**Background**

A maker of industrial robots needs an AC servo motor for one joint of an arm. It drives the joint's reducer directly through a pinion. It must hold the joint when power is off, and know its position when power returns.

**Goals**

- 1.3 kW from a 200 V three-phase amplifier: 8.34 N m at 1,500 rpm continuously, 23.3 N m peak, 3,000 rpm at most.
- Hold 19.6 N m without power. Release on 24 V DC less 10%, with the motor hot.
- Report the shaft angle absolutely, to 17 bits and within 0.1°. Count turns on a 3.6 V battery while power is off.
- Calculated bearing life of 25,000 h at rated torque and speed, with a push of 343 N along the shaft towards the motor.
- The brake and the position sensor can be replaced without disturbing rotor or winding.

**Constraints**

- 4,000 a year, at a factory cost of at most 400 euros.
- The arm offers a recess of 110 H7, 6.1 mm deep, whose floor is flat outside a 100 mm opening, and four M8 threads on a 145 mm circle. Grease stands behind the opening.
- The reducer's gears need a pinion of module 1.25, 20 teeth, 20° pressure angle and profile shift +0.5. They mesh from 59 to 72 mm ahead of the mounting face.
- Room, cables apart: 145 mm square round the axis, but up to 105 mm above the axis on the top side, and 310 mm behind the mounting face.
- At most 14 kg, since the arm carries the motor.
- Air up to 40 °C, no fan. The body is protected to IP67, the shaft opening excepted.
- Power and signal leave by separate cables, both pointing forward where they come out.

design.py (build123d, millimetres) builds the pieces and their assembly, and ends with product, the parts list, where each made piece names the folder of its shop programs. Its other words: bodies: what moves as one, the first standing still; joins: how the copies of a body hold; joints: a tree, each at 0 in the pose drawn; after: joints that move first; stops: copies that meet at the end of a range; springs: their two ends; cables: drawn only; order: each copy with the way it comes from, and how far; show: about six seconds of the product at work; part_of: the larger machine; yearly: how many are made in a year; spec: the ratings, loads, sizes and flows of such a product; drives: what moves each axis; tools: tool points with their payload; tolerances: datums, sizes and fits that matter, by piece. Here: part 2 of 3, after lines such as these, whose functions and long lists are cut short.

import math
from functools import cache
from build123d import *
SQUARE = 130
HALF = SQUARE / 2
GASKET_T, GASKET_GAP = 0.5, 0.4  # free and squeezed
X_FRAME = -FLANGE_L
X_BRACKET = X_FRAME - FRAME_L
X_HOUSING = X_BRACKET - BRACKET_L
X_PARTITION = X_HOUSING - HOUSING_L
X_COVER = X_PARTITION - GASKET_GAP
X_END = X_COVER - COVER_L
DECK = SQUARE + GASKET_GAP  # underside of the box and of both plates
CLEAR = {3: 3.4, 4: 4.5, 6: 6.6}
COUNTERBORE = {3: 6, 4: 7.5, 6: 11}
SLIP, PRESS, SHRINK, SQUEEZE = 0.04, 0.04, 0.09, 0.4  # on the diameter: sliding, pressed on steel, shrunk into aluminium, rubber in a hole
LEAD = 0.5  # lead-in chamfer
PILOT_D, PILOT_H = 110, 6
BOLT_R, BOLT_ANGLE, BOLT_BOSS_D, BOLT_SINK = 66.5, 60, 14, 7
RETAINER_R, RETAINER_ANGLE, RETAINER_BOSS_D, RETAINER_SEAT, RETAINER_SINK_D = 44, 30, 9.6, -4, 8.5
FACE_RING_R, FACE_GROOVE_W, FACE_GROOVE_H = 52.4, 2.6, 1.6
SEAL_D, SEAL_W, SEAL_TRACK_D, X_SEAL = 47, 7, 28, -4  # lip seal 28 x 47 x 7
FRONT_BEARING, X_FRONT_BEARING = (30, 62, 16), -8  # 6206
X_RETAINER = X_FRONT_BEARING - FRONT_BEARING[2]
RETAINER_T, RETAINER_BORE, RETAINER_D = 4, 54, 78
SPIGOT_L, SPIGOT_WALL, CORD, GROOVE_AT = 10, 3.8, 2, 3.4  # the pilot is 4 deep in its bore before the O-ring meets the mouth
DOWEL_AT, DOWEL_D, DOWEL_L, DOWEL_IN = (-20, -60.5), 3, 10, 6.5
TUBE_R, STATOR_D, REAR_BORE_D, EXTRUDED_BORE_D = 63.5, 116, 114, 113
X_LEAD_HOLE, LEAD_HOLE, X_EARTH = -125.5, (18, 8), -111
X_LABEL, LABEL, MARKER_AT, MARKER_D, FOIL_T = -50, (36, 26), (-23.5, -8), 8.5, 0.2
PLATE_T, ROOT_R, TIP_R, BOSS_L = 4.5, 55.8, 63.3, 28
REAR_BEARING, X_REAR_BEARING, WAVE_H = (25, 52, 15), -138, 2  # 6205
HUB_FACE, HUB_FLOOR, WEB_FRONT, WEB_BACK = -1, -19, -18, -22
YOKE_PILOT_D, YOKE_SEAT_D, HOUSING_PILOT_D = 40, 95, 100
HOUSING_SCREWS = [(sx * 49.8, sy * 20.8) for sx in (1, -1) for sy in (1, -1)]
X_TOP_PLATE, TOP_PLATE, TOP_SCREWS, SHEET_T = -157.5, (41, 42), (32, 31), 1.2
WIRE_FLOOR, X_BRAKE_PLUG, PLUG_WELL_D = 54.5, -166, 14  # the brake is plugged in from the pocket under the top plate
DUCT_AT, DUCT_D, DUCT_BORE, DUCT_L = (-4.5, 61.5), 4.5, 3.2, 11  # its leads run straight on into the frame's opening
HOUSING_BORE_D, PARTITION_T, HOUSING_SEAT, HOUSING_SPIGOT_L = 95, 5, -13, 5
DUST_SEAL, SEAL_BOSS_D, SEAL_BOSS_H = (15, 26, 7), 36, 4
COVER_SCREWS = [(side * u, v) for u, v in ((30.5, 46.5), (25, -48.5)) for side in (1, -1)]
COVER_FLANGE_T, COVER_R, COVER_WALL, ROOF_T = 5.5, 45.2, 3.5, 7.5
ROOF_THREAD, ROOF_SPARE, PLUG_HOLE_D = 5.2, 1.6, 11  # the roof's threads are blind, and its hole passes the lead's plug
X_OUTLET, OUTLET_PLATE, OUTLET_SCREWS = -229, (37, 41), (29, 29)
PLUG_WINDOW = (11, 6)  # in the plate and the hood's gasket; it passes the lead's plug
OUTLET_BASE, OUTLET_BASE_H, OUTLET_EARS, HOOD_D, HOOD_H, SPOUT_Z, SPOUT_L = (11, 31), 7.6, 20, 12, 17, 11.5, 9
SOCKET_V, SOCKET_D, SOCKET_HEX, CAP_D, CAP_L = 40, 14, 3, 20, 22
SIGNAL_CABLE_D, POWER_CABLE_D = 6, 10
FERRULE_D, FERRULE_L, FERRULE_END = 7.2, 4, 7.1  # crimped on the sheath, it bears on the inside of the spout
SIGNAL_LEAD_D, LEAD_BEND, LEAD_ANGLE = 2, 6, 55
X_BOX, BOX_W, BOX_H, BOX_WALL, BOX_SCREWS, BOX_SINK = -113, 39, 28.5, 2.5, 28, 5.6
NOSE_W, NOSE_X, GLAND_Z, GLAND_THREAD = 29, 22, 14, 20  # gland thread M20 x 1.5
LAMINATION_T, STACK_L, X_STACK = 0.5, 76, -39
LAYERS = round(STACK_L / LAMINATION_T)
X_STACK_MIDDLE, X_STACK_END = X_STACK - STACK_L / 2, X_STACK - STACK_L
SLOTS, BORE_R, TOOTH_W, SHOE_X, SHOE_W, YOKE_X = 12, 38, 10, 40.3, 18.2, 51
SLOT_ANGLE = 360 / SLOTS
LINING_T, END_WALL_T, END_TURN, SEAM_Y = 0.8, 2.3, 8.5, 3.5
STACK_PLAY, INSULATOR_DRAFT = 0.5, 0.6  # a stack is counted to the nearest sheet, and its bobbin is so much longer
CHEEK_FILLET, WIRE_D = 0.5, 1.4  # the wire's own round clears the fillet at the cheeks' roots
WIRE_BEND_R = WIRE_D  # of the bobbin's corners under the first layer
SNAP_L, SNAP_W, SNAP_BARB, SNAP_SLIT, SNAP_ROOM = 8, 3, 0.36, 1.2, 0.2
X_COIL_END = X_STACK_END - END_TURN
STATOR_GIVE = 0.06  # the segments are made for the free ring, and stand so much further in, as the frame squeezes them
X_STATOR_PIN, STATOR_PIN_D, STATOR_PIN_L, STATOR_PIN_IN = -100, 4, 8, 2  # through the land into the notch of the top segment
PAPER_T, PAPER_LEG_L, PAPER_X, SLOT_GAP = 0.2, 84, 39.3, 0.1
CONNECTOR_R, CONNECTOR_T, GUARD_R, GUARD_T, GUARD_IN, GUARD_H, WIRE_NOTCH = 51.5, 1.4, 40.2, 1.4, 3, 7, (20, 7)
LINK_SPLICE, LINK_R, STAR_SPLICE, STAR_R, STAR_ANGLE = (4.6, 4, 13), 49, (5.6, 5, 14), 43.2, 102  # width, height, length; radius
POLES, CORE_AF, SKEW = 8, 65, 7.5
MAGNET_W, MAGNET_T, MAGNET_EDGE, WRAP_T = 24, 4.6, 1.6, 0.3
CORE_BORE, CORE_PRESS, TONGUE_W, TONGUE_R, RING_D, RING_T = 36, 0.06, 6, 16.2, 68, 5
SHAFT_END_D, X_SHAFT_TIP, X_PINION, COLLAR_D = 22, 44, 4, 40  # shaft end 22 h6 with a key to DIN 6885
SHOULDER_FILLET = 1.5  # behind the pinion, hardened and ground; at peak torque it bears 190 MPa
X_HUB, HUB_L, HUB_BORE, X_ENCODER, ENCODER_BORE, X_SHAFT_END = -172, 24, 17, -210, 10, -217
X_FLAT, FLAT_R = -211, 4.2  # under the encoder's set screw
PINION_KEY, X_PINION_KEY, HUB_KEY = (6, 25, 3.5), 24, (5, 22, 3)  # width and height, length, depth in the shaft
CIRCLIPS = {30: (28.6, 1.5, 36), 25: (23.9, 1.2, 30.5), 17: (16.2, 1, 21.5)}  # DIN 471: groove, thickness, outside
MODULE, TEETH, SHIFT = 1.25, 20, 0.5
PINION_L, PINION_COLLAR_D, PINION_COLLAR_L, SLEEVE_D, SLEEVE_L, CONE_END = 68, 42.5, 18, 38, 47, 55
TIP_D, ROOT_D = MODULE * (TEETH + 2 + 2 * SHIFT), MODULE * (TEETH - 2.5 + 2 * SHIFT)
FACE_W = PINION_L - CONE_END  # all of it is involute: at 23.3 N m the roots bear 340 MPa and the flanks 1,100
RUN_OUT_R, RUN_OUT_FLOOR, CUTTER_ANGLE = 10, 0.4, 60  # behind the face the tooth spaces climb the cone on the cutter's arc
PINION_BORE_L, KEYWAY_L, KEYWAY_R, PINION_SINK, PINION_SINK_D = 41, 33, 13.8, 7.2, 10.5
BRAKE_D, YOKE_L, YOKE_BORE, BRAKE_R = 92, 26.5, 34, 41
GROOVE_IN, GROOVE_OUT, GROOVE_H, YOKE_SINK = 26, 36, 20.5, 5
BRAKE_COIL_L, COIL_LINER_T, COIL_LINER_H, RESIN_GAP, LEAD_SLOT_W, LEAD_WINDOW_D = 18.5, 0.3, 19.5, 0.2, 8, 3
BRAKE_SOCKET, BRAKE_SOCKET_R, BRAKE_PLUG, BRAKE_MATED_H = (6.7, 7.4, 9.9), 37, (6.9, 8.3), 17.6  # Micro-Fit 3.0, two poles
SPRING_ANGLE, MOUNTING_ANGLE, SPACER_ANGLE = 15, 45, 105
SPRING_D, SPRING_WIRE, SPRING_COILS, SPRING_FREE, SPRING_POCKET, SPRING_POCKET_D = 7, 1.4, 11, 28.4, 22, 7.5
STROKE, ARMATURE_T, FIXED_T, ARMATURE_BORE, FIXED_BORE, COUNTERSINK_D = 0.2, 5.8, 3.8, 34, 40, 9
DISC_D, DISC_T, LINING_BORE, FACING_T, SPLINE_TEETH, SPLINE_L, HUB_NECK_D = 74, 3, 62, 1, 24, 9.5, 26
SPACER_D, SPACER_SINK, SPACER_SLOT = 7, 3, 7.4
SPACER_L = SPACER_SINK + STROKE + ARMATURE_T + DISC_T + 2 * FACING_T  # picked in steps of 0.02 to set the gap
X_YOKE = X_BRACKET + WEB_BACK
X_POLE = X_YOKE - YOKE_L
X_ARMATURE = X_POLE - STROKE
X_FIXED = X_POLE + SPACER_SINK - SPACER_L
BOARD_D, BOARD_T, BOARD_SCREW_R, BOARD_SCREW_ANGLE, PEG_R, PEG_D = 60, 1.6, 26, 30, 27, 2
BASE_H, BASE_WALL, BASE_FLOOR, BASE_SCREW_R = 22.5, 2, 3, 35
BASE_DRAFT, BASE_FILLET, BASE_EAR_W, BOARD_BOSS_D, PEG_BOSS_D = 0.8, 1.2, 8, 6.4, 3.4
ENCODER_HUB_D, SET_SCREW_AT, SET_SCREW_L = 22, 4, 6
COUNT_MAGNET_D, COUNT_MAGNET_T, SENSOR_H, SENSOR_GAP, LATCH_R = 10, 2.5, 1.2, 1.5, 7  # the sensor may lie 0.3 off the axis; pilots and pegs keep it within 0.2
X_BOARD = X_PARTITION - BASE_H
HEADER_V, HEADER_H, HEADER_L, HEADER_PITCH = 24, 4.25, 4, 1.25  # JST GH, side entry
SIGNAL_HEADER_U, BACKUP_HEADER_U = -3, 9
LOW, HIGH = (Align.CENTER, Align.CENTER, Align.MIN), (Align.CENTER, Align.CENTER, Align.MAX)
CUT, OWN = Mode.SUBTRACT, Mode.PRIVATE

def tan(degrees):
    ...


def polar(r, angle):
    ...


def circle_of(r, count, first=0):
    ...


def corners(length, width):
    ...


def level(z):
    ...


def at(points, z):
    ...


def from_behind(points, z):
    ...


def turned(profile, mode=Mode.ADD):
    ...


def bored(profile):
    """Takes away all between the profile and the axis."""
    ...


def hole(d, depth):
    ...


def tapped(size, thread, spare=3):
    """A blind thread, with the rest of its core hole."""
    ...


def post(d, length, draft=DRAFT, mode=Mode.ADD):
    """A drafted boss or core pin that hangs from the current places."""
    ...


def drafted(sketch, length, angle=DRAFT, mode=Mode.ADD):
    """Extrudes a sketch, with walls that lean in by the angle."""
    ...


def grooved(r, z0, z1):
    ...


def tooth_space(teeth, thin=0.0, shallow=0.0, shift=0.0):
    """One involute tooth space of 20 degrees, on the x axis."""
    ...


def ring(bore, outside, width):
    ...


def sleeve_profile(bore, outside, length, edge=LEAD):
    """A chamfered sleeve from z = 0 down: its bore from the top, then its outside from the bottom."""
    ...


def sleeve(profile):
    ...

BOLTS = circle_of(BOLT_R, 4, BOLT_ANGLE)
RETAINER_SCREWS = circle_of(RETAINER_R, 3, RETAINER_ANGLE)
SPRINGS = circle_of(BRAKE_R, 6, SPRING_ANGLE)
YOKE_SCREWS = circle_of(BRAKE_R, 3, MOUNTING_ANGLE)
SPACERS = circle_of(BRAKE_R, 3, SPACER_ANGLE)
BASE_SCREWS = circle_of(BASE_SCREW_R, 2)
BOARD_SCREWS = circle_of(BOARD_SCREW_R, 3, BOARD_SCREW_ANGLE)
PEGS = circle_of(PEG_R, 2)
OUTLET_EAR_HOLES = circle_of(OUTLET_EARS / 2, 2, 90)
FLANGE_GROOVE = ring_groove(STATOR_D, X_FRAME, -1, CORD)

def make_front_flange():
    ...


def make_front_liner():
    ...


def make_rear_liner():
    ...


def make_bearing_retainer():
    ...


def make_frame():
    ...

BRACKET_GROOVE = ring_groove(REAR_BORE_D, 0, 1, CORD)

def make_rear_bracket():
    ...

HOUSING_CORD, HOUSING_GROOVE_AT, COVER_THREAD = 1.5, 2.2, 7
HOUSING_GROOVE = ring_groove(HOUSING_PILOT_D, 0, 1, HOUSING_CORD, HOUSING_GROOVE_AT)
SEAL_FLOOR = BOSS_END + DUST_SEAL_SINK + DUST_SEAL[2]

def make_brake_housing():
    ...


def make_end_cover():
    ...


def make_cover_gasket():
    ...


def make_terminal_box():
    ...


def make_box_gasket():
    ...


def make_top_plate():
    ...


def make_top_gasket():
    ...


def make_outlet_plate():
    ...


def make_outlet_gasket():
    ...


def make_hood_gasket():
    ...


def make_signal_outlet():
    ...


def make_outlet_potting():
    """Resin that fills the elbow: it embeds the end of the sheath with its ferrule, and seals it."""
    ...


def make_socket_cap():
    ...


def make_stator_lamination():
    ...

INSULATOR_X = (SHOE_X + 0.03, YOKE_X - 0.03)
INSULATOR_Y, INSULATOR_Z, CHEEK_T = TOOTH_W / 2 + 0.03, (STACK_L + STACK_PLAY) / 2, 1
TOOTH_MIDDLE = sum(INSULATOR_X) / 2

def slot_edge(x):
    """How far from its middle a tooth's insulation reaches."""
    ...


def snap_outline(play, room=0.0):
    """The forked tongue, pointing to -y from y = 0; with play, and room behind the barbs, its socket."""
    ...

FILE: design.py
def end_wall(end):
    """The section of an end wall, from the outside of the lining round its seam to the inside."""
    seam, top = end * SEAM_Y, INSULATOR_Z + END_WALL_T
    outer, inner = ((y - seam) * tan(INSULATOR_DRAFT) for y in (INSULATOR_Y + LINING_T, INSULATOR_Y))
    return [(y, end * z) for y, z in ((INSULATOR_Y + LINING_T, top), (seam, top - outer), (seam, INSULATOR_Z + inner), (INSULATOR_Y, INSULATOR_Z))]


def make_insulator():
    """Half a bobbin: two of them snap together round a tooth."""
    (x0, x1), reach = INSULATOR_X, STACK_L / 2 + END_TURN
    face = Plane(origin=(0, INSULATOR_Y, 0), x_dir=(1, 0, 0), z_dir=(0, -1, 0))
    with BuildPart() as p:
        for x, short in ((x0, PAPER_T + 0.05), (x1 - CHEEK_T, 0)):
            with BuildSketch(face):
                with Locations((x, 0)):
                    Rectangle(CHEEK_T, 2 * reach, align=(Align.MIN, Align.CENTER))
            extrude(amount=INSULATOR_Y + short - slot_edge(x), taper=INSULATOR_DRAFT)
            for end in (1, -1):
                with BuildSketch(face):
                    with Locations((x, end * (INSULATOR_Z + reach) / 2)):
                        Rectangle(CHEEK_T, reach - INSULATOR_Z, align=(Align.MIN, Align.CENTER))
                extrude(amount=INSULATOR_Y - end * SEAM_Y, taper=INSULATOR_DRAFT)
        with BuildSketch(Plane.YZ.offset(TOOTH_MIDDLE)) as walls:
            Polygon(*end_wall(1), *end_wall(-1)[::-1], align=None)
            fillet(walls.vertices().group_by(Axis.X)[-1], WIRE_BEND_R)
        extrude(amount=(x1 - x0 - CHEEK_T) / 2, both=True)
        core = p.edges().filter_by_position(Axis.Z, -INSULATOR_Z - END_WALL_T - 0.1, INSULATOR_Z + END_WALL_T + 0.1).filter_by_position(Axis.Y, -SEAM_Y, INSULATOR_Y + LINING_T + 0.1)
        fillet([e for x in (x0 + CHEEK_T, x1 - CHEEK_T) for e in core.filter_by_position(Axis.X, x - 0.1, x + 0.1)], CHEEK_FILLET)  # roots of the cheeks
        with BuildSketch(level(INSULATOR_Z + 0.1)):
            with Locations((TOOTH_MIDDLE, SEAM_Y)):
                Polygon(*snap_outline(0), align=None)
                Rectangle(SNAP_SLIT, SNAP_L, align=(Align.CENTER, Align.MAX), mode=CUT)
        extrude(amount=END_WALL_T - 0.2)
        with BuildSketch(level(-INSULATOR_Z)):
            with Locations((TOOTH_MIDDLE, -SEAM_Y)):
                Polygon(*[(x, -y) for x, y in snap_outline(0.05, SNAP_ROOM)][::-1], align=None)
        extrude(amount=-END_WALL_T, mode=CUT)
        with BuildSketch(Plane.YZ.offset(x1)):  # the slot that anchors the start of the wire
            with Locations((INSULATOR_Y + LINING_T + 10, reach - 3)):
                Rectangle(20, 1.5)
        extrude(amount=-CHEEK_T, mode=CUT)
    return p.part


def make_slot_paper():
    """Its leg is wound in under the outer cheek, and its flap is folded over the coil: 8 mm of creepage to the yoke, and two papers between phases."""
    cheek, foot = INSULATOR_X[1] - CHEEK_T, INSULATOR_Y + LINING_T + CHEEK_FILLET
    flap = [(x, slot_edge(x)) for x in (cheek, PAPER_X)]
    with BuildPart() as p:
        with BuildSketch():
            Polygon(*flap, *[(x, y - PAPER_T) for x, y in flap[::-1]], align=None)
        extrude(amount=STACK_L / 2 + END_TURN, both=True)
        with Locations((cheek, foot)):
            Box(PAPER_T, slot_edge(cheek) - PAPER_T / 2 - foot, PAPER_LEG_L, align=(Align.MAX, Align.MIN, Align.CENTER))
    return p.part


def make_coil():
    """21 turns of 1.4 mm wire."""
    inside = (2 * (INSULATOR_Y + LINING_T), 2 * (INSULATOR_Z + END_WALL_T))
    with BuildPart() as p:
        for x in (INSULATOR_X[0] + CHEEK_T, INSULATOR_X[1] - CHEEK_T - PAPER_T):
            width = 2 * (slot_edge(x) - PAPER_T)
            with BuildSketch(Plane.YZ.offset(x)):
                RectangleRounded(width, STACK_L + 2 * END_TURN, (width - inside[0]) / 2 + 1)
        loft()
        with BuildSketch(Plane.YZ.offset(TOOTH_MIDDLE)):
            RectangleRounded(*inside, WIRE_BEND_R)
        extrude(amount=10, both=True, mode=CUT)
        fillet([e for end in p.faces().filter_by(Axis.X) for e in end.inner_wires()[0].edges()], WIRE_D / 2)
    return p.part


def make_connection_ring():
    """It carries the splices behind the coils, whose ends come through its notches; its wall centres it in the bobbins and keeps the wires off the rotor."""
    bore, lean = GUARD_R - GUARD_T, 0.1
    with BuildPart() as p:
        turned([(bore, 0), (bore + lean, GUARD_IN), (GUARD_R - lean, GUARD_IN), (GUARD_R, 0), (CONNECTOR_R, 0), (CONNECTOR_R, -CONNECTOR_T), (GUARD_R, -CONNECTOR_T), (GUARD_R - lean, -GUARD_H), (bore + lean, -GUARD_H)])
        with BuildSketch():
            with PolarLocations(CONNECTOR_R, SLOTS, SLOT_ANGLE / 2):
                RectangleRounded(*WIRE_NOTCH, 1)
        extrude(amount=-CONNECTOR_T, mode=CUT)
    return p.part


# ================================================================ rotor
def step(d, z0, z1, lead=LEAD, way=1):
    """A length of shaft from its free end z0 to z1, with a lead-in."""
    return [(d / 2 - lead, z0), (d / 2, z0 - way * lead * 1.5), (d / 2, z1)]


X_CORE = X_STACK + RING_T
X_HUB_END, X_REAR_CLIP = X_HUB - HUB_L, X_REAR_BEARING - REAR_BEARING[2]
CORE_SEAT_D, FRONT_SEAT, REAR_SEAT = CORE_BORE + CORE_PRESS, FRONT_BEARING[0] + 0.01, REAR_BEARING[0] + 0.01
SHAFT_FRONT = [*step(SHAFT_END_D - 0.01, X_SHAFT_TIP, X_PINION), *step(SEAL_TRACK_D, X_PINION, X_SEAL - 0.5), *step(FRONT_SEAT, X_SEAL - 0.5, X_RETAINER), *step(COLLAR_D, X_RETAINER, X_CORE)]
SHAFT_REAR = [*step(ENCODER_BORE - 0.01, X_SHAFT_END, X_ENCODER, way=-1), *step(DUST_SEAL[0], X_ENCODER, X_HUB_END - 3, way=-1), *step(HUB_BORE + PRESS, X_HUB_END - 3, X_HUB, way=-1),
              *step(22, X_HUB, X_REAR_CLIP - 3.5, way=-1), *step(REAR_SEAT, X_REAR_CLIP - 3.5, X_REAR_BEARING, way=-1), *step(31, X_REAR_BEARING, X_STACK_END - RING_T - 1, way=-1),
              *step(CORE_SEAT_D, X_STACK_END - RING_T - 1, X_CORE, way=-1)]
CLIP_GROOVES = [(CIRCLIPS[d][0] / 2, *sorted((x, x + way * (CIRCLIPS[d][1] + 0.1)))) for d, x, way in ((30, X_FRONT_BEARING, 1), (25, X_REAR_CLIP, -1), (17, X_HUB_END, -1))]
KEYWAYS = [(PINION_KEY[0], X_PINION_KEY, PINION_KEY[1], SHAFT_END_D / 2 - PINION_KEY[2]),  # width, middle, length, floor
           (TONGUE_W, X_STACK_MIDDLE - 3, STACK_L + 14, TONGUE_R - 0.2),
           (HUB_KEY[0], X_HUB - HUB_L / 2, HUB_KEY[1], HUB_BORE / 2 - HUB_KEY[2])]
TIP_THREAD, CENTRE_R = 18, 2


def make_shaft():
    with BuildPart() as p:
        turned([(0, X_SHAFT_TIP), *SHAFT_FRONT, *SHAFT_REAR[::-1], (0, X_SHAFT_END)])
        fillet(p.edges().filter_by(GeomType.CIRCLE).filter_by_position(Axis.Z, X_PINION - 0.1, X_PINION + 0.1).sort_by(SortBy.RADIUS)[0], SHOULDER_FILLET)
        for groove in CLIP_GROOVES:
            grooved(*groove)
        for width, middle, length, floor in KEYWAYS:
            with BuildSketch(Plane(origin=(0, floor, middle), x_dir=(0, 0, 1), z_dir=(0, 1, 0))):
                SlotOverall(length, width)
            extrude(amount=10, mode=CUT)
        with at([(0, 0)], X_SHAFT_TIP):
            tapped(6, TIP_THREAD)
            Cone(0, 3.6, 3.6, align=HIGH, mode=CUT)
        with from_behind([(0, 0)], X_SHAFT_END):
            Cone(0, CENTRE_R, CENTRE_R, align=HIGH, mode=CUT)
        with Locations((0, FLAT_R, X_FLAT)):
            Box(ENCODER_BORE, ENCODER_BORE, X_FLAT - X_SHAFT_END, align=(Align.CENTER, Align.MIN, Align.MAX), mode=CUT)
    return p.part


def make_rotor_lamination():
    """The flats stand half the skew off the tongue: the second pack is turned over. The tongue only clocks the packs; their press fit carries the torque."""
    with BuildPart() as p:
        with BuildSketch():
            RegularPolygon(CORE_AF / 2, POLES, major_radius=False, rotation=180 / POLES + SKEW / 2)
            Circle(CORE_BORE / 2, mode=CUT)
            with Locations((0, TONGUE_R)):
                Rectangle(TONGUE_W - SLIP, 4, align=(Align.CENTER, Align.MIN))
        extrude(amount=LAMINATION_T)
    return p.part


def magnet_section():
    flat_x = CORE_AF / 2
    with BuildSketch() as s:
        with BuildLine():
            Polyline((flat_x + MAGNET_EDGE, -MAGNET_W / 2), (flat_x, -MAGNET_W / 2), (flat_x, MAGNET_W / 2), (flat_x + MAGNET_EDGE, MAGNET_W / 2))
            ThreePointArc((flat_x + MAGNET_EDGE, MAGNET_W / 2), (flat_x + MAGNET_T, 0), (flat_x + MAGNET_EDGE, -MAGNET_W / 2))
        make_face()
    return s.sketch


def make_magnet():
    with BuildPart() as p:
        extrude(magnet_section(), amount=STACK_L / 2, dir=(0, 0, -1))
    return p.part


MAGNET_ROWS = ((0, SKEW / 2), (-STACK_L / 2, -SKEW / 2))


def make_rotor_wrap():
    crest = CORE_AF / 2 + MAGNET_T
    with BuildPart() as p:
        Cylinder(crest + WRAP_T, STACK_L, align=HIGH)
        hole(2 * crest - 0.6, STACK_L)
        for z, skew in MAGNET_ROWS:
            with Locations((0, 0, z)), PolarLocations(0, POLES, skew):
                add(make_magnet(), mode=CUT)
    return p.part


BALANCE_RING = sleeve_profile(CORE_BORE, RING_D, RING_T)


def make_balance_ring():
    return sleeve(BALANCE_RING)


# ================================================================ pinion
PINION_OUTSIDE = [(TIP_D / 2 - 0.3, PINION_L), (TIP_D / 2, PINION_L - 0.3), (TIP_D / 2, CONE_END), (SLEEVE_D / 2, SLEEVE_L), (SLEEVE_D / 2, PINION_COLLAR_L + 2.5),
                  (PINION_COLLAR_D / 2, PINION_COLLAR_L), (PINION_COLLAR_D / 2, LEAD), (PINION_COLLAR_D / 2 - LEAD, 0)]
PINION_BORE = [(SHAFT_END_D / 2 + SHOULDER_FILLET + 0.1, 0), (SHAFT_END_D / 2, SHOULDER_FILLET + 0.1), (SHAFT_END_D / 2, PINION_BORE_L)]
CHIP_ROOM = (KEYWAY_R + 0.2, KEYWAY_L, KEYWAY_L + 4)


def run_out():
    """The groove behind a tooth space. Its flanks are those of a pointed cutter"""
    depth, sections = 6, []
    for swing in (90, 75, 60, 45, 30, 10):  # where round its cone the cutter touches
        ahead, aside = polar(depth * tan(CUTTER_ANGLE / 2), swing)
        sag, run = polar(RUN_OUT_R, math.degrees(math.atan(ahead / depth / tan(CUTTER_ANGLE / 2) ** 2)))
        edge, slant = RUN_OUT_FLOOR / 2, math.hypot(depth, ahead)
        with BuildSketch(Plane(origin=(ROOT_D / 2 + RUN_OUT_R - sag, 0, CONE_END - run), x_dir=(depth, 0, -ahead), z_dir=(ahead, 0, depth)), mode=OWN) as s:
            Polygon((0, -edge), (slant, -edge - aside), (slant, edge + aside), (0, edge), align=None)
        sections.append(s.sketch)
    with BuildPart() as p:
        loft(sections)
    return p.part


def make_pinion():
    with BuildPart() as p:
        turned([(0, PINION_L), *PINION_OUTSIDE, (0, 0)])
        bored(PINION_BORE)
        bored([(CHIP_ROOM[0], CHIP_ROOM[1]), (CHIP_ROOM[0], CHIP_ROOM[2])])
        with at([(0, 0)], PINION_L):
            hole(PINION_SINK_D, PINION_SINK)
            hole(CLEAR[6], PINION_L - PINION_BORE_L)
        Box(PINION_KEY[0], KEYWAY_R, KEYWAY_L, align=(Align.CENTER, Align.MIN, Align.MIN), mode=CUT)
        with BuildSketch(level(CONE_END)):
            with PolarLocations(0, TEETH):
                add(tooth_space(TEETH, shift=SHIFT))
        extrude(amount=FACE_W, mode=CUT)
        with PolarLocations(0, TEETH):
            add(run_out(), mode=CUT)
    return p.part


# ================================================================ brake
YOKE_PILOT_L = 2.5
YOKE_OUTSIDE = [((YOKE_PILOT_D - SLIP) / 2 - LEAD, YOKE_PILOT_L), ((YOKE_PILOT_D - SLIP) / 2, YOKE_PILOT_L - LEAD), ((YOKE_PILOT_D - SLIP) / 2, 0), (BRAKE_D / 2 - LEAD, 0), (BRAKE_D / 2, -LEAD),
                (BRAKE_D / 2, LEAD - YOKE_L), (BRAKE_D / 2 - LEAD, -YOKE_L)]
SPACER_THREAD = 17  # the screws bite 6 mm before the springs are pressed


def make_brake_yoke():
    with BuildPart() as p:
        turned([(YOKE_BORE / 2, YOKE_PILOT_L), *YOKE_OUTSIDE, (YOKE_BORE / 2, -YOKE_L)])
        with BuildSketch(level(-YOKE_L)):
            Circle(GROOVE_OUT)
            Circle(GROOVE_IN, mode=CUT)
        extrude(amount=GROOVE_H, mode=CUT)
        with from_behind(SPRINGS, -YOKE_L):
            hole(SPRING_POCKET_D, SPRING_POCKET)
        with from_behind(YOKE_SCREWS, -YOKE_L):
            hole(COUNTERBORE[4], YOKE_SINK)
            hole(CLEAR[4], YOKE_L)
        with from_behind(SPACERS, -YOKE_L):
            hole(SPACER_D, SPACER_SINK)
            tapped(4, SPACER_THREAD)
        add(lead_slot(BRAKE_D / 2), mode=CUT)
    return p.part


def lead_slot(top):
    """Through the outer pole, and open to its face: the coil goes in with its socket."""
    with BuildPart() as p:
        with BuildSketch(Plane(origin=(0, GROOVE_OUT - 1, -YOKE_L), x_dir=(0, 0, 1), z_dir=(0, 1, 0))):
            SlotCenterToCenter(2 * GROOVE_H, LEAD_SLOT_W)
        extrude(amount=top - GROOVE_OUT + 1)
    return p.part


# The pieces in the groove are built down from its floor.
COIL_IN, COIL_OUT = GROOVE_IN + RESIN_GAP + COIL_LINER_T, GROOVE_OUT - RESIN_GAP - COIL_LINER_T
X_GROOVE = X_POLE + GROOVE_H


def make_coil_liner():
    """A trough round the coil, with a window for its two ends."""
    with BuildPart() as p:
        add(ring(2 * (COIL_IN - COIL_LINER_T), 2 * (COIL_OUT + COIL_LINER_T), COIL_LINER_H))
        with Locations((0, 0, -COIL_LINER_T)):
            add(ring(2 * COIL_IN, 2 * COIL_OUT, COIL_LINER_H), mode=CUT)
        with Locations(Location((0, GROOVE_OUT, X_BRAKE_PLUG - X_GROOVE), (-90, 0, 0))):
            hole(LEAD_WINDOW_D, 1)
    return p.part


def make_brake_potting():
    """Resin round the liner, over the coil and round the foot of the socket."""
    high = GROOVE_H - RESIN_GAP
    with BuildPart() as p:
        add(ring(2 * GROOVE_IN + SLIP, 2 * GROOVE_OUT - SLIP, high))
        with Locations((0, GROOVE_OUT - 1, -high)):
            Box(LEAD_SLOT_W - SLIP, 6, high, align=(Align.CENTER, Align.MIN, Align.MIN))
        add(ring(2 * (COIL_IN - COIL_LINER_T), 2 * (COIL_OUT + COIL_LINER_T), COIL_LINER_H), mode=CUT)
        with Locations((0, BRAKE_SOCKET_R, X_BRAKE_PLUG - X_GROOVE)):
            Box(BRAKE_SOCKET[0], BRAKE_SOCKET[2], BRAKE_SOCKET[1], align=(Align.CENTER, Align.MIN, Align.CENTER), mode=CUT)
        with Locations(Location((0, BRAKE_SOCKET_R, X_BRAKE_PLUG - X_GROOVE), (-90, 0, 0))):
            hole(LEAD_WINDOW_D, BRAKE_SOCKET_R - COIL_OUT)
    return p.part


def plug_nose(z, length):
    """The part of the plug that enters the socket, with its key."""
    with BuildPart() as p:
        with BuildSketch(level(z)):
            Rectangle(5.8, 2.8)
            with Locations((1.5, 1.4)):
                Rectangle(1.2, 1.2)
        extrude(amount=-length)
    return p.part


def make_brake_socket():
    with BuildPart() as p:
        Box(BRAKE_SOCKET[1], BRAKE_SOCKET[0], BRAKE_SOCKET[2], align=LOW)
        add(plug_nose(BRAKE_SOCKET[2], 6.5), mode=CUT)
    return p.part


def make_brake_plug():
    with BuildPart() as p:
        with Locations((0, 0, BRAKE_SOCKET[2])):
            Box(BRAKE_PLUG[1], BRAKE_PLUG[0], BRAKE_MATED_H - BRAKE_SOCKET[2], align=LOW)
        add(plug_nose(BRAKE_SOCKET[2], 6.3))
    return p.part


def make_brake_spring():
    with BuildPart() as p:
        Cylinder(SPRING_D / 2, SPRING_POCKET + STROKE, align=LOW)
        Cylinder(SPRING_D / 2 - SPRING_WIRE, SPRING_POCKET + STROKE, align=LOW, mode=CUT)
    return p.part


SPACER = sleeve_profile(4.3, SPACER_D - SLIP, SPACER_L, 0.3)


def make_brake_spacer():
    return sleeve(SPACER)


def slotted_disc(bore, angles):
    with BuildSketch() as s:
        Circle(BRAKE_D / 2)
        Circle(bore / 2, mode=CUT)
        for angle in angles:
            with PolarLocations(BRAKE_R + 5, 3, angle):
                SlotCenterToCenter(10, SPACER_SLOT, mode=CUT)
    return s.sketch


def make_brake_armature():
    """Three slots ride on the spacers; the others pass the yoke's screws, so that the brake is built, set and tested as a unit."""
    with BuildPart() as p:
        extrude(slotted_disc(ARMATURE_BORE, (SPACER_ANGLE, MOUNTING_ANGLE)), amount=ARMATURE_T)
    return p.part


def plate_outline():
    return slotted_disc(FIXED_BORE, (MOUNTING_ANGLE,))


def make_brake_plate():
    with BuildPart() as p:
        extrude(plate_outline(), amount=FIXED_T)
        with from_behind(SPACERS, 0):
            CounterSinkHole(CLEAR[4] / 2, COUNTERSINK_D / 2, FIXED_T, 90)
    return p.part


SPLINE_D = MODULE * (SPLINE_TEETH + 2)
HUB_OUTSIDE = [(HUB_NECK_D / 2 - LEAD, 0), (HUB_NECK_D / 2, -LEAD), (HUB_NECK_D / 2, SPLINE_L - HUB_L), (SPLINE_D / 2, SPLINE_L - HUB_L),
               (SPLINE_D / 2, 1.2 - HUB_L), (SPLINE_D / 2 - 2, -HUB_L)]  # the ends of the teeth lead the disc on
HUB_INSIDE = [(HUB_BORE / 2 + LEAD, 0), (HUB_BORE / 2, -LEAD), (HUB_BORE / 2, LEAD - HUB_L), (HUB_BORE / 2 + LEAD, -HUB_L)]
HUB_KEYWAY_R = HUB_BORE / 2 + 2.3


def make_brake_hub():
    """Pressed on; its key alone would bear the brake's torque with 80 MPa."""
    with BuildPart() as p:
        turned(HUB_OUTSIDE + HUB_INSIDE[::-1])
        with BuildSketch():
            with PolarLocations(0, SPLINE_TEETH):
                add(tooth_space(SPLINE_TEETH))
            Rectangle(HUB_KEY[0], HUB_KEYWAY_R, align=(Align.CENTER, Align.MIN))
        extrude(amount=-HUB_L, mode=CUT)
    return p.part


def spline_hole():
    with BuildSketch() as s:
        Circle(SPLINE_D / 2 + 0.2)
        with PolarLocations(0, SPLINE_TEETH):
            add(tooth_space(SPLINE_TEETH, 0.06, 0.35), mode=CUT)
    return s.sketch


def make_friction_disc():
    with BuildPart() as p:
        with BuildSketch():
            Circle(DISC_D / 2)
            add(spline_hole(), mode=CUT)
        extrude(amount=DISC_T)
    return p.part


# ================================================================ encoder
def base_room():
    """The hollow of the base: wall, floor and bosses meet in fillets of 1.2 to 1.5 mm."""
    with BuildPart() as p:
        with BuildSketch(level(BASE_FLOOR), mode=OWN) as floor:
            Circle(BOARD_D / 2 - BASE_WALL - 0.1)
            for places, d in ((BOARD_SCREWS, BOARD_BOSS_D), (PEGS, PEG_BOSS_D)):
                with Locations(*places):
                    Circle(d / 2, mode=CUT)
            fillet([v for v in floor.vertices() if abs(v.Y) > 0.01], BASE_FILLET + 0.3)
        drafted(floor.sketch, BASE_H - BASE_FLOOR, -BASE_DRAFT)
        fillet(p.faces().sort_by(Axis.Z)[0].edges(), BASE_FILLET)
    return p.part


def make_encoder_base():
    with BuildPart() as p:
        with BuildSketch():
            SlotCenterToCenter(2 * BASE_SCREW_R, BASE_EAR_W)
        extrude(amount=BASE_FLOOR, taper=1)
        Cone(BOARD_D / 2 + 0.3, BOARD_D / 2, BASE_H, align=LOW)
        fillet(p.edges().filter_by(lambda e: all(0.1 < (q := e @ t).Z < BASE_FLOOR + 0.1 and abs(q.Y) < BASE_EAR_W / 2 + 0.1 and abs(q.X) < BOARD_D / 2 + 0.5 for t in (0.2, 0.8))), BASE_FILLET)  # roots of the ears
        add(base_room(), mode=CUT)
        bored([(SEAL_BOSS_D / 2 + 0.05, BASE_FLOOR), (SEAL_BOSS_D / 2 + 0.05, 0)])
        with at(PEGS, BASE_H):
            Cylinder(PEG_D / 2, BOARD_T + LEAD, align=LOW)
        chamfer(p.edges().group_by(Axis.Z)[-1], 0.3)
        with at(BOARD_SCREWS, BASE_H):
            post(2.3, 9, 0.5, CUT)
        with from_behind(BOARD_SCREWS, 0):
            post(3.2, BASE_H - 10.5, 1, CUT)
        with at(BASE_SCREWS, BASE_FLOOR):
            hole(CLEAR[3], BASE_FLOOR)
    return p.part


ENCODER_HUB_L = X_ENCODER - X_BOARD - SENSOR_H - SENSOR_GAP
ENCODER_HUB_BORE = [(ENCODER_BORE / 2 + LEAD, 0), (ENCODER_BORE / 2, LEAD), (ENCODER_BORE / 2, X_ENCODER - X_SHAFT_END + 0.5)]
MAGNET_SEAT = [(COUNT_MAGNET_D / 2 + 0.33, ENCODER_HUB_L), (COUNT_MAGNET_D / 2 + 0.03, ENCODER_HUB_L - 0.3), (COUNT_MAGNET_D / 2 + 0.03, ENCODER_HUB_L - COUNT_MAGNET_T)]
HUB_HOLE_D = 8


def make_encoder_hub():
    """It holds the magnet on the axis, and away from the shaft's steel."""
    with BuildPart() as p:
        Cylinder(ENCODER_HUB_D / 2, ENCODER_HUB_L, align=LOW)
        chamfer(p.edges().filter_by(GeomType.CIRCLE), LEAD)
        bored(ENCODER_HUB_BORE)
        bored(MAGNET_SEAT)
        with at([(0, 0)], ENCODER_HUB_L):
            hole(HUB_HOLE_D, ENCODER_HUB_L)
        with Locations(Location((0, ENCODER_HUB_D / 2, SET_SCREW_AT), (-90, 0, 0))):
            hole(4, ENCODER_HUB_D / 2)
    return p.part


def make_encoder_board():
    with BuildPart() as p:
        with BuildSketch():
            Circle(BOARD_D / 2)
            with Locations(*BOARD_SCREWS):
                Circle(1.6, mode=CUT)
            with Locations(*PEGS):
                Circle((PEG_D + 0.1) / 2, mode=CUT)
        extrude(amount=BOARD_T)
    return p.part

def make_header(poles):
    """Its mouth looks along +y; the slot in its roof keys the plug."""
    with BuildPart() as p:
        Box(HEADER_PITCH * (poles - 1) + 4.5, HEADER_L, HEADER_H, align=LOW)
        with Locations((0, HEADER_L / 2, 0.6)):
            Box(HEADER_PITCH * (poles - 1) + 2.5, HEADER_L - 1, 2.8, align=(Align.CENTER, Align.MAX, Align.MIN), mode=CUT)
            Box(1.5, HEADER_L - 1, HEADER_H, align=(Align.CENTER, Align.MAX, Align.MIN), mode=CUT)
    return p.part


def make_lead_plug(poles):
    with BuildPart() as p:
        with Locations((0, 1 - HEADER_L / 2, 0.6)):
            Box(HEADER_PITCH * (poles - 1) + 2.5, 5.7, 2.8, align=(Align.CENTER, Align.MIN, Align.MIN))
            Box(1.5, 5.7, HEADER_H - 0.6, align=(Align.CENTER, Align.MIN, Align.MIN))
    return p.part


# ================================================================ bought parts
def make_cap_screw(size, length):
    """ISO 4762."""
    head, key = {4: (7, 3), 6: (10, 5)}[size]
    with BuildPart() as p:
        turned([(0, size), (head / 2 - size / 12, size), (head / 2, 0.9 * size), (head / 2, 0), (size / 2, 0), (size / 2, 0.1 * size - length), (0.4 * size, -length), (0, -length)])
        with BuildSketch(level(size)):
            RegularPolygon(key / 2, 6, major_radius=False)
        extrude(amount=-0.55 * size, mode=CUT)
    return p.part


def make_countersunk_screw(length):
    """ISO 10642, M4."""
    with BuildPart() as p:
        turned([(0, 0), (4.48, 0), (2, -2.48), (2, 0.4 - length), (1.6, -length), (0, -length)])
        with BuildSketch():
            RegularPolygon(1.25, 6, major_radius=False)
        extrude(amount=-1.76, mode=CUT)
    return p.part


def make_set_screw(length):
    """ISO 4026, M4."""
    with BuildPart() as p:
        turned([(0, 0), (2, 0), (2, 0.48 - length), (1.55, -length), (0, -length)])
        with BuildSketch():
            RegularPolygon(1, 6, major_radius=False)
        extrude(amount=-2.3, mode=CUT)
    return p.part


def make_pan_screw(size, length):
    """ISO 7045, and the tapping screw with the same head."""
    head, high = (8, 3.1) if size == 4 else (5.6, 2.4)
    with BuildPart() as p:
        Cylinder(head / 2, high, align=LOW)
        fillet(p.edges().sort_by(Axis.Z)[-1], 0.55 * high)
        turned([(0, 0), (size / 2, 0), (size / 2, 0.12 * size - length), (0.38 * size, -length), (0, -length)])
        with Locations((0, 0, high)), PolarLocations(0, 2, 0, 180):
            Box(0.55 * head, 0.13 * head, 0.55 * high, align=HIGH, mode=CUT)
    return p.part


def ball_track(bore, outside, width, play=0.0, mode=Mode.ADD):
    with Locations((0, 0, width / 2)):
        Torus((bore + outside) / 4, 0.15 * (outside - bore) + play, mode=mode)


def make_inner_ring(bore, outside, width):
    with BuildPart() as p:
        turned([(r, -z) for r, z in sleeve_profile(bore, bore + 0.32 * (outside - bore), width, 0.6)])
        ball_track(bore, outside, width, 0.02, CUT)
    return p.part


def make_outer_ring(bore, outside, width):
    """With the balls and both seals, which lie under the rings' faces."""
    gap, lip = (bore + 0.32 * (outside - bore)) / 2 + 0.3, outside / 2 - 0.11 * (outside - bore)
    side = [(gap, 0.3), (lip, 0.3), (lip, 0), (outside / 2 - 0.6, 0), (outside / 2, 0.6)]
    with BuildPart() as p:
        turned(side + [(r, width - z) for r, z in side[::-1]])
        ball_track(bore, outside, width)
    return p.part


def make_lip_seal(bore, outside, width):
    """Its open side is at z = 0."""
    a, b = bore / 2, outside / 2
    return sleeve([(b, 0), (b, 0.5 - width), (b - 0.5, -width), (a + 0.6, -width), (a + 0.9, -width / 2), (a - 0.2, -1.8), (a + 0.8, -0.8), (a + 2.2, -0.8), (a + 2.2, 1.6 - width), (b - 1.6, 1.6 - width), (b - 1.6, 0)])


def make_o_ring(bore, cord):
    with BuildPart() as p:
        Torus((bore + cord) / 2, cord / 2)
    return p.part


def make_circlip(shaft):
    groove, thickness, outside = CIRCLIPS[shaft]
    lug = (outside - groove) / 2 + 0.6
    with BuildPart() as p:
        with BuildSketch():
            with Locations((0, -0.5)):
                Circle(outside / 2 - 0.5)
            with Locations((0, (groove + lug) / 2 - 0.5)):
                RectangleRounded(2 * lug + 2, lug + 1, 1)
            with Locations((0, groove / 2 + lug / 2 - 0.3)), GridLocations(lug + 2, 0, 2, 1):
                Circle(0.85, mode=CUT)
            Circle(groove / 2, mode=CUT)
            Rectangle(2, outside, align=(Align.CENTER, Align.MIN), mode=CUT)
        extrude(amount=-thickness)
    return p.part


def make_key(width, length, depth):
    with BuildPart() as p:
        with BuildSketch(Plane(origin=(0, -depth, 0), x_dir=(0, 0, 1), z_dir=(0, 1, 0))):
            SlotOverall(length, width)
        extrude(amount=width)
    return p.part


def make_wave_spring():
    strip, reach = 0.5, REAR_BEARING[1] / 2 - 0.4
    wave = [(x, -WAVE_H / 2 + (WAVE_H + 0.3 - strip) / 2 * math.cos(x / 11.8 * math.pi)) for x in (k * reach / 12 for k in range(-13, 14))]
    with BuildPart() as p:
        with BuildSketch(Plane.XZ):
            with BuildLine():
                upper, lower = (Spline(*[(x, z + side * strip / 2) for x, z in wave]) for side in (1, -1))
                Line(upper @ 0, lower @ 0)
                Line(upper @ 1, lower @ 1)
            make_face()
        extrude(amount=reach + 1, both=True)
        turned([(reach - 3.5, 1), (reach, 1), (reach, -3), (reach - 3.5, -3)], Mode.INTERSECT)
    return p.part


def hexagon(across, z, height):
    with BuildPart() as p:
        with BuildSketch(level(z)):
            RegularPolygon(across / 2, 6, major_radius=False)
        extrude(amount=height)
        turned([(0, z), (across / 2, z), (across * 0.56, z + 0.8), (across * 0.56, z + height - 0.8), (across / 2, z + height), (0, z + height)], Mode.INTERSECT)
    return p.part


GLAND_L = 22


def make_gland():
    with BuildPart() as p:
        turned([(0, -6), (10, -6), (10, 0), (10.3, 0), (10.3, GLAND_L - 1.5), (8.5, GLAND_L), (0, GLAND_L)])
        add(hexagon(22, 0, 4.5))
        add(hexagon(22, 10, 10))
        bored([(7.5, -6), (7.5, 6), (POWER_CABLE_D / 2, 8), (POWER_CABLE_D / 2, GLAND_L)])
    return p.part


def make_backup_socket():
    with BuildPart() as p:
        turned([(0, -6), (6, -6), (6, 0), (SOCKET_D / 2, 0), (SOCKET_D / 2, 13.5), (SOCKET_D / 2 - 0.5, 14), (0, 14)])
        add(hexagon(16, 0, SOCKET_HEX))
        with at([(0, 0)], 14):
            hole(9, 8)
        with at(circle_of(2.2, 2), 6):
            Cylinder(0.5, 6, align=LOW)
    return p.part


def make_round_plug(d, length, cable, pins):
    """Cable at z = 0, coupling ring at the far end."""
    with BuildPart() as p:
        turned([(0, 0), (cable / 2 + 2, 0), (cable / 2 + 3.5, 0.25 * length), (0.4 * d, 0.3 * length), (0.4 * d, 0.66 * length), (d / 2, 0.68 * length), (d / 2, length - 1), (d / 2 - 1, length), (0, length)])
        with at([(0, 0)], length):
            hole(0.72 * d, 12)
        with at(circle_of(0.22 * d, pins), length - 12):
            Cylinder(0.03 * d, 9, align=LOW)
        with at([(0, 0.35 * d)], length - 12):
            Box(2, 2.5, 12, align=LOW)
    return p.part


def make_lead_bush():
    """Its collar lies under the roof, at z = 0; its nose reaches through the plate."""
    a, b, nose, top = SIGNAL_LEAD_D / 2 + 0.05, (PLUG_HOLE_D + SQUEEZE) / 2, PLUG_WINDOW[1] / 2, ROOF_T + 2 * SHEET_T
    return sleeve([(a, -0.8), (b + 0.7, -0.8), (b + 0.7, 0), (b, 0), (b, ROOF_T - 0.4), (b - 0.3, ROOF_T), (nose, ROOF_T), (nose - 0.2, top), (a, top)])


def make_lead_liner():
    with BuildPart() as p:
        with BuildSketch():
            SlotOverall(*LEAD_HOLE, rotation=90)
            SlotOverall(LEAD_HOLE[0] - 2, LEAD_HOLE[1] - 2, rotation=90, mode=CUT)
        extrude(amount=STATOR_D / 2 - HALF - 1)
        with Locations(Location((0, DUCT_AT[0], DUCT_AT[1] - HALF), (0, 90, 0))):
            hole(DUCT_BORE, LEAD_HOLE[1])
    return p.part


def make_flat_splice(width, height, length):
    """A crimp in its sleeve; it hangs from z = 0 and lies along y."""
    with BuildPart() as p:
        with BuildSketch(Plane.XZ):
            RectangleRounded(width, height, height / 3, align=(Align.CENTER, Align.MAX))
        extrude(amount=length / 2, both=True)
    return p.part


def make_earth_lug():
    with BuildPart() as p:
        with BuildSketch():
            Circle(4)
            Rectangle(8, 4, align=(Align.MIN, Align.CENTER))
            Circle(2.15, mode=CUT)
        extrude(amount=LUG_T)
        with Locations((6.6, 0, 0)):
            Cylinder(2, 3.5, align=LOW)
    return p.part


def make_pin(d, length, edge=0.3):
    with BuildPart() as p:
        Cylinder(d / 2, length, align=LOW)
        chamfer(p.edges().filter_by(GeomType.CIRCLE), edge)
    return p.part


def make_rating_plate():
    with BuildPart() as p:
        with BuildSketch():
            RectangleRounded(*LABEL, 1.5)
        extrude(amount=FOIL_T)
    return p.part


# ================================================================ places
def on_axis(x, turn=0):
    return Plane(origin=(x, 0, HALF), x_dir=(0, 1, 0), z_dir=(1, 0, 0)).location * Rot(0, 0, turn)


def rearward(x):
    return Plane(origin=(x, 0, HALF), x_dir=(0, -1, 0), z_dir=(-1, 0, 0)).location


def on_tooth(x, angle):
    return on_axis(x, angle) * Pos(-STATOR_GIVE, 0)


def heads_back(x, points):
    return [on_axis(x) * Location((u, v, 0), (180, 0, 0)) for u, v in points]


def groove_middle(groove):
    return (groove[1] + groove[2]) / 2


TOOTH_ANGLES = [k * SLOT_ANGLE for k in range(SLOTS)]
X_CONNECTOR = X_COIL_END - 0.1  # on a film of varnish
X_SPLICE_SEAT = X_CONNECTOR - CONNECTOR_T
X_LINKS = X_SPLICE_SEAT - LINK_SPLICE[1] / 2
PHASE_SPLICE_D, BRAKE_SPLICE_D, SPLICE_L, X_SPLICE = 6.2, 3.8, 14, -103  # over the heat-shrink
SPLICES = [(-5.5, 81), (0, 85.5), (5.5, 81)]  # phases W, V, U: y, and z over the axis
BRAKE_SPLICES = [(-2.6, 75.5), (2.6, 75.5)]
SEAL_WASHER, LOCK_WASHER, SMALL_LOCK_WASHER, LUG_T = (4.5, 7, 1), (6.4, 10, 1.2), (4.3, 7, 0.9), 0.8
HOOD_DECK = DECK + SHEET_T + GASKET_GAP
POWER_PLUG, SIGNAL_PLUG = (37, 60, POWER_CABLE_D, 6), (22, 50, SIGNAL_CABLE_D, 6)
POWER_PLUG_AT, SIGNAL_PLUG_AT = (-125, 112, POWER_PLUG[0] / 2), (-85, 150, SIGNAL_PLUG[0] / 2)

if __name__ == "__main__":
    stator_lamination, rotor_lamination, insulator, coil, magnet = make_stator_lamination(), make_rotor_lamination(), make_insulator(), make_coil(), make_magnet()
    balance_ring, spring, spacer, dowel = make_balance_ring(), make_brake_spring(), make_brake_spacer(), make_pin(DOWEL_D, DOWEL_L)
    m6x20, m6x40, m4x20, m4x25, m4x30, m4x12 = (make_cap_screw(*s) for s in ((6, 20), (6, 40), (4, 20), (4, 25), (4, 30), (4, 12)))
    m3x6, m3x8, m3x14, tapping = (make_pan_screw(*s) for s in ((3, 6), (3, 8), (3, 14), (2.9, 9.5)))
    seal_washer, countersunk, lining = ring(*SEAL_WASHER), make_countersunk_screw(30), ring(LINING_BORE, DISC_D, FACING_T)
    slot_paper, link_splice, splice, small_splice = make_slot_paper(), make_flat_splice(*LINK_SPLICE), make_pin(PHASE_SPLICE_D, SPLICE_L), make_pin(BRAKE_SPLICE_D, SPLICE_L)
    brake_socket = Pos(X_BRAKE_PLUG, 0, HALF + BRAKE_SOCKET_R)
    board = rearward(X_BOARD)
    assembly = Compound(children=[
        on_axis(X_FRAME) * make_frame(),  # Frame-1
        on_axis(0) * make_front_flange(),  # Front flange-1
        on_axis(X_BRACKET) * make_rear_bracket(),  # Rear bracket-1
        on_axis(X_HOUSING) * make_brake_housing(),  # Brake housing-1
        on_axis(X_COVER) * make_end_cover(),  # End cover-1
        on_axis(X_COVER - 0.05) * make_cover_gasket(),  # Cover gasket-1
        *[on_axis(x) * Pos(*DOWEL_AT) * dowel for x in (X_FRAME - DOWEL_IN, X_BRACKET + DOWEL_IN - DOWEL_L)],  # Dowel
        *[on_axis(-BOLT_SINK) * Pos(*p) * m6x20 for p in BOLTS],  # Front bolt
        *[place * m6x40 for place in heads_back(X_BRACKET - BOSS_L, BOLTS)],  # Rear bolt
        *[place * m4x20 for place in heads_back(X_HOUSING + HOUSING_SEAT, HOUSING_SCREWS)],  # Housing screw
        *[place * m4x12 for place in heads_back(X_COVER - COVER_FLANGE_T, COVER_SCREWS)],  # Cover screw
        on_axis(PILOT_H - FACE_GROOVE_H + CORD / 2) * make_o_ring(2 * FACE_RING_R - FACE_GROOVE_W - 0.2, CORD),  # Pilot O-ring-1
        on_axis(groove_middle(FLANGE_GROOVE)) * make_o_ring(2 * FLANGE_GROOVE[0], CORD),  # Flange O-ring-1
        on_axis(X_BRACKET + groove_middle(BRACKET_GROOVE)) * make_o_ring(2 * BRACKET_GROOVE[0], CORD),  # Bracket O-ring-1
        on_axis(X_HOUSING + groove_middle(HOUSING_GROOVE)) * make_o_ring(2 * HOUSING_GROOVE[0], HOUSING_CORD),  # Housing O-ring-1
        on_axis(X_SEAL + SEAL_W) * make_lip_seal(SEAL_TRACK_D, SEAL_D, SEAL_W),  # Shaft seal-1
        on_axis(X_HOUSING + SEAL_FLOOR) * make_lip_seal(*DUST_SEAL),  # Dust seal-1
        # stator
        *[on_tooth(X_STACK_END + n * LAMINATION_T, a) * stator_lamination for a in TOOTH_ANGLES for n in range(LAYERS)],  # Stator lamination
        *[on_tooth(X_STACK_MIDDLE, a) * Rot(flip, 0, 0) * insulator for a in TOOTH_ANGLES for flip in (0, 180)],  # Insulator
        *[on_tooth(X_STACK_MIDDLE, a) * coil for a in TOOTH_ANGLES],  # Coil
        *[on_tooth(X_STACK_MIDDLE, a) * Rot(flip, 0, 0) * slot_paper for a in TOOTH_ANGLES for flip in (0, 180)],  # Slot paper
        on_axis(X_CONNECTOR, SLOT_ANGLE / 2) * make_connection_ring(),  # Connection ring-1
        *[on_axis(X_SPLICE_SEAT, a + SLOT_ANGLE / 2) * Pos(LINK_R, 0) * link_splice for a in TOOTH_ANGLES],  # Coil splice
        on_axis(X_SPLICE_SEAT, STAR_ANGLE) * Pos(STAR_R, 0) * make_flat_splice(*STAR_SPLICE),  # Star joint-1
        Pos(X_STATOR_PIN, 0, HALF + STATOR_D / 2 - STATOR_PIN_IN) * make_pin(STATOR_PIN_D, STATOR_PIN_L),  # Stator pin-1
        # rotor and bearings
        on_axis(0) * make_shaft(),  # Shaft-1
        *[(on_axis(X_STACK - (n + 1) * LAMINATION_T) if n < LAYERS / 2 else rearward(X_STACK - n * LAMINATION_T)) * rotor_lamination for n in range(LAYERS)],  # Rotor lamination
        *[on_axis(X_STACK + z, skew + k * 360 / POLES) * magnet for z, skew in MAGNET_ROWS for k in range(POLES)],  # Magnet
        on_axis(X_STACK) * make_rotor_wrap(),  # Rotor wrap-1
        *[on_axis(x) * balance_ring for x in (X_CORE, X_STACK_END)],  # Balance ring
        on_axis(X_FRONT_BEARING) * make_front_liner(),  # Front liner-1
        on_axis(X_RETAINER) * make_inner_ring(*FRONT_BEARING),  # Front inner ring-1
        on_axis(X_RETAINER) * make_outer_ring(*FRONT_BEARING),  # Front outer ring-1
        on_axis(X_FRONT_BEARING + CIRCLIPS[30][1]) * make_circlip(30),  # Front circlip-1
        on_axis(X_RETAINER - RETAINER_T) * make_bearing_retainer(),  # Bearing retainer-1
        *[on_axis(RETAINER_SEAT + SEAL_WASHER[2]) * Pos(*p) * seal_washer for p in RETAINER_SCREWS],  # Retainer seal
        *[on_axis(RETAINER_SEAT + SEAL_WASHER[2]) * Pos(*p) * m4x25 for p in RETAINER_SCREWS],  # Retainer screw
        on_axis(X_BRACKET + HUB_FACE) * make_rear_liner(),  # Rear liner-1
        on_axis(X_REAR_CLIP) * make_inner_ring(*REAR_BEARING),  # Rear inner ring-1
        on_axis(X_REAR_CLIP) * make_outer_ring(*REAR_BEARING),  # Rear outer ring-1
        on_axis(X_REAR_CLIP) * make_circlip(25),  # Rear circlip-1
        on_axis(X_REAR_CLIP) * make_wave_spring(),  # Wave spring-1
        # pinion
        on_axis(X_PINION_KEY) * Pos(0, SHAFT_END_D / 2) * make_key(*PINION_KEY),  # Pinion key-1
        on_axis(X_PINION) * make_pinion(),  # Pinion-1
        on_axis(X_PINION + PINION_L - PINION_SINK + LOCK_WASHER[2]) * ring(*LOCK_WASHER),  # Lock washer-1
        on_axis(X_PINION + PINION_L - PINION_SINK + LOCK_WASHER[2]) * make_cap_screw(6, 35),  # Pinion screw-1
        # brake
        on_axis(X_YOKE) * make_brake_yoke(),  # Brake yoke-1
        on_axis(X_GROOVE) * make_coil_liner(),  # Coil liner-1
        on_axis(X_GROOVE - COIL_LINER_T) * ring(2 * COIL_IN + 0.1, 2 * COIL_OUT - 0.1, BRAKE_COIL_L),  # Brake coil-1
        on_axis(X_GROOVE) * make_brake_potting(),  # Potting-1
        brake_socket * make_brake_socket(),  # Brake socket-1
        brake_socket * make_brake_plug(),  # Brake plug-1
        *[place * m4x30 for place in heads_back(X_POLE + YOKE_SINK, YOKE_SCREWS)],  # Yoke screw
        *[on_axis(X_ARMATURE) * Pos(*p) * spring for p in SPRINGS],  # Brake spring
        *[on_axis(X_POLE + SPACER_SINK) * Pos(*p) * spacer for p in SPACERS],  # Brake spacer
        on_axis(X_ARMATURE - ARMATURE_T) * make_brake_armature(),  # Brake armature-1
        on_axis(X_HUB - HUB_L / 2) * Pos(0, HUB_BORE / 2) * make_key(*HUB_KEY),  # Hub key-1
        on_axis(X_HUB) * make_brake_hub(),  # Brake hub-1
        on_axis(X_HUB_END) * make_circlip(17),  # Hub circlip-1
        on_axis(X_FIXED + FACING_T) * make_friction_disc(),  # Friction disc-1
        *[on_axis(x) * lining for x in (X_ARMATURE - ARMATURE_T, X_FIXED + FACING_T)],  # Brake lining
        on_axis(X_FIXED - FIXED_T) * make_brake_plate(),  # Brake plate-1
        *[place * countersunk for place in heads_back(X_FIXED - FIXED_T, SPACERS)],  # Brake screw
        # encoder
        rearward(X_PARTITION) * make_encoder_base(),  # Encoder base-1
        *[place * m3x8 for place in heads_back(X_PARTITION - BASE_FLOOR, BASE_SCREWS)],  # Base screw
        rearward(X_ENCODER) * make_encoder_hub(),  # Encoder hub-1
        rearward(X_ENCODER - ENCODER_HUB_L + COUNT_MAGNET_T) * make_pin(COUNT_MAGNET_D, COUNT_MAGNET_T, 0.15),  # Count magnet-1
        Pos(X_ENCODER - SET_SCREW_AT, 0, HALF + FLAT_R + SET_SCREW_L) * make_set_screw(SET_SCREW_L),  # Encoder screw-1
        board * make_encoder_board(),  # Encoder board-1
        *[board * Pos(u, v, BOARD_T) * tapping for u, v in BOARD_SCREWS],  # Board screw
        board * Pos(SIGNAL_HEADER_U, HEADER_V, BOARD_T) * make_header(6),  # Signal header-1
        board * Pos(SIGNAL_HEADER_U, HEADER_V, BOARD_T) * make_lead_plug(6),  # Signal lead plug-1
        board * Pos(BACKUP_HEADER_U, HEADER_V, BOARD_T) * make_header(2),  # Backup header-1
        board * Pos(BACKUP_HEADER_U, HEADER_V, BOARD_T) * make_lead_plug(2),  # Backup lead plug-1
        rearward(X_END) * Pos(0, SOCKET_V) * make_backup_socket(),  # Backup socket-1
        rearward(X_END - SOCKET_HEX) * Pos(0, SOCKET_V) * make_socket_cap(),  # Socket cap-1
        # on top
        Pos(X_OUTLET, 0, SQUARE - 0.05) * make_outlet_gasket(),  # Outlet gasket-1
        Pos(X_OUTLET, 0, DECK) * make_outlet_plate(),  # Outlet plate-1
        Pos(X_OUTLET, 0, DECK + SHEET_T - 0.05) * make_hood_gasket(),  # Hood gasket-1
        Pos(X_OUTLET, 0, HOOD_DECK) * make_signal_outlet(),  # Signal outlet-1
        Pos(X_OUTLET, 0, HOOD_DECK) * make_outlet_potting(),  # Outlet potting-1
        *[Pos(X_OUTLET + x, y, HOOD_DECK + OUTLET_BASE_H) * m3x14 for x, y in OUTLET_EAR_HOLES],  # Outlet screw
        Pos(X_OUTLET + FERRULE_END, 0, HOOD_DECK + SPOUT_Z) * Rot(0, 90, 0) * ring(SIGNAL_CABLE_D, FERRULE_D, FERRULE_L),  # Cable ferrule-1
        Pos(X_OUTLET, 0, SQUARE - ROOF_T - 0.3) * make_lead_bush(),  # Lead bush-1
        on_axis(X_LEAD_HOLE - LEAD_HOLE[1] / 2) * Pos(*DUCT_AT) * sleeve(sleeve_profile(DUCT_BORE, DUCT_D + SQUEEZE, DUCT_L, 0.3)),  # Duct sleeve-1
        Pos(X_TOP_PLATE, 0, SQUARE - 0.05) * make_top_gasket(),  # Top gasket-1
        Pos(X_TOP_PLATE, 0, DECK) * make_top_plate(),  # Top plate-1
        *[Pos(x0 + x, y, DECK + SHEET_T) * m3x6 for x0, grid in ((X_TOP_PLATE, TOP_SCREWS), (X_OUTLET, OUTLET_SCREWS)) for x, y in corners(*grid)],  # Plate screw
        Pos(X_BOX, 0, SQUARE - 0.05) * make_box_gasket(),  # Box gasket-1
        Pos(X_BOX, 0, DECK) * make_terminal_box(),  # Terminal box-1
        *[Pos(X_BOX + x, y, DECK + BOX_H - BOX_SINK + SEAL_WASHER[2]) * seal_washer for x, y in corners(BOX_SCREWS, BOX_SCREWS)],  # Box seal
        *[Pos(X_BOX + x, y, DECK + BOX_H - BOX_SINK + SEAL_WASHER[2]) * m4x30 for x, y in corners(BOX_SCREWS, BOX_SCREWS)],  # Box screw
        Pos(X_LEAD_HOLE, 0, SQUARE) * make_lead_liner(),  # Lead liner-1
        Pos(X_BOX + NOSE_X, 0, DECK + GLAND_Z) * Rot(0, 90, 0) * make_gland(),  # Gland-1
        Pos(X_EARTH, 0, SQUARE) * make_earth_lug(),  # Earth lug-1
        Pos(X_EARTH, 0, SQUARE + LUG_T + SMALL_LOCK_WASHER[2]) * ring(*SMALL_LOCK_WASHER),  # Earth washer-1
        Pos(X_EARTH, 0, SQUARE + LUG_T + SMALL_LOCK_WASHER[2]) * make_pan_screw(4, 8),  # Earth screw-1
        *[rearward(X_SPLICE) * Pos(-y, z) * splice for y, z in SPLICES],  # Phase splice
        *[rearward(X_SPLICE) * Pos(-y, z) * small_splice for y, z in BRAKE_SPLICES],  # Brake splice
        Pos(X_LABEL, 0, SQUARE) * make_rating_plate(),  # Rating plate-1
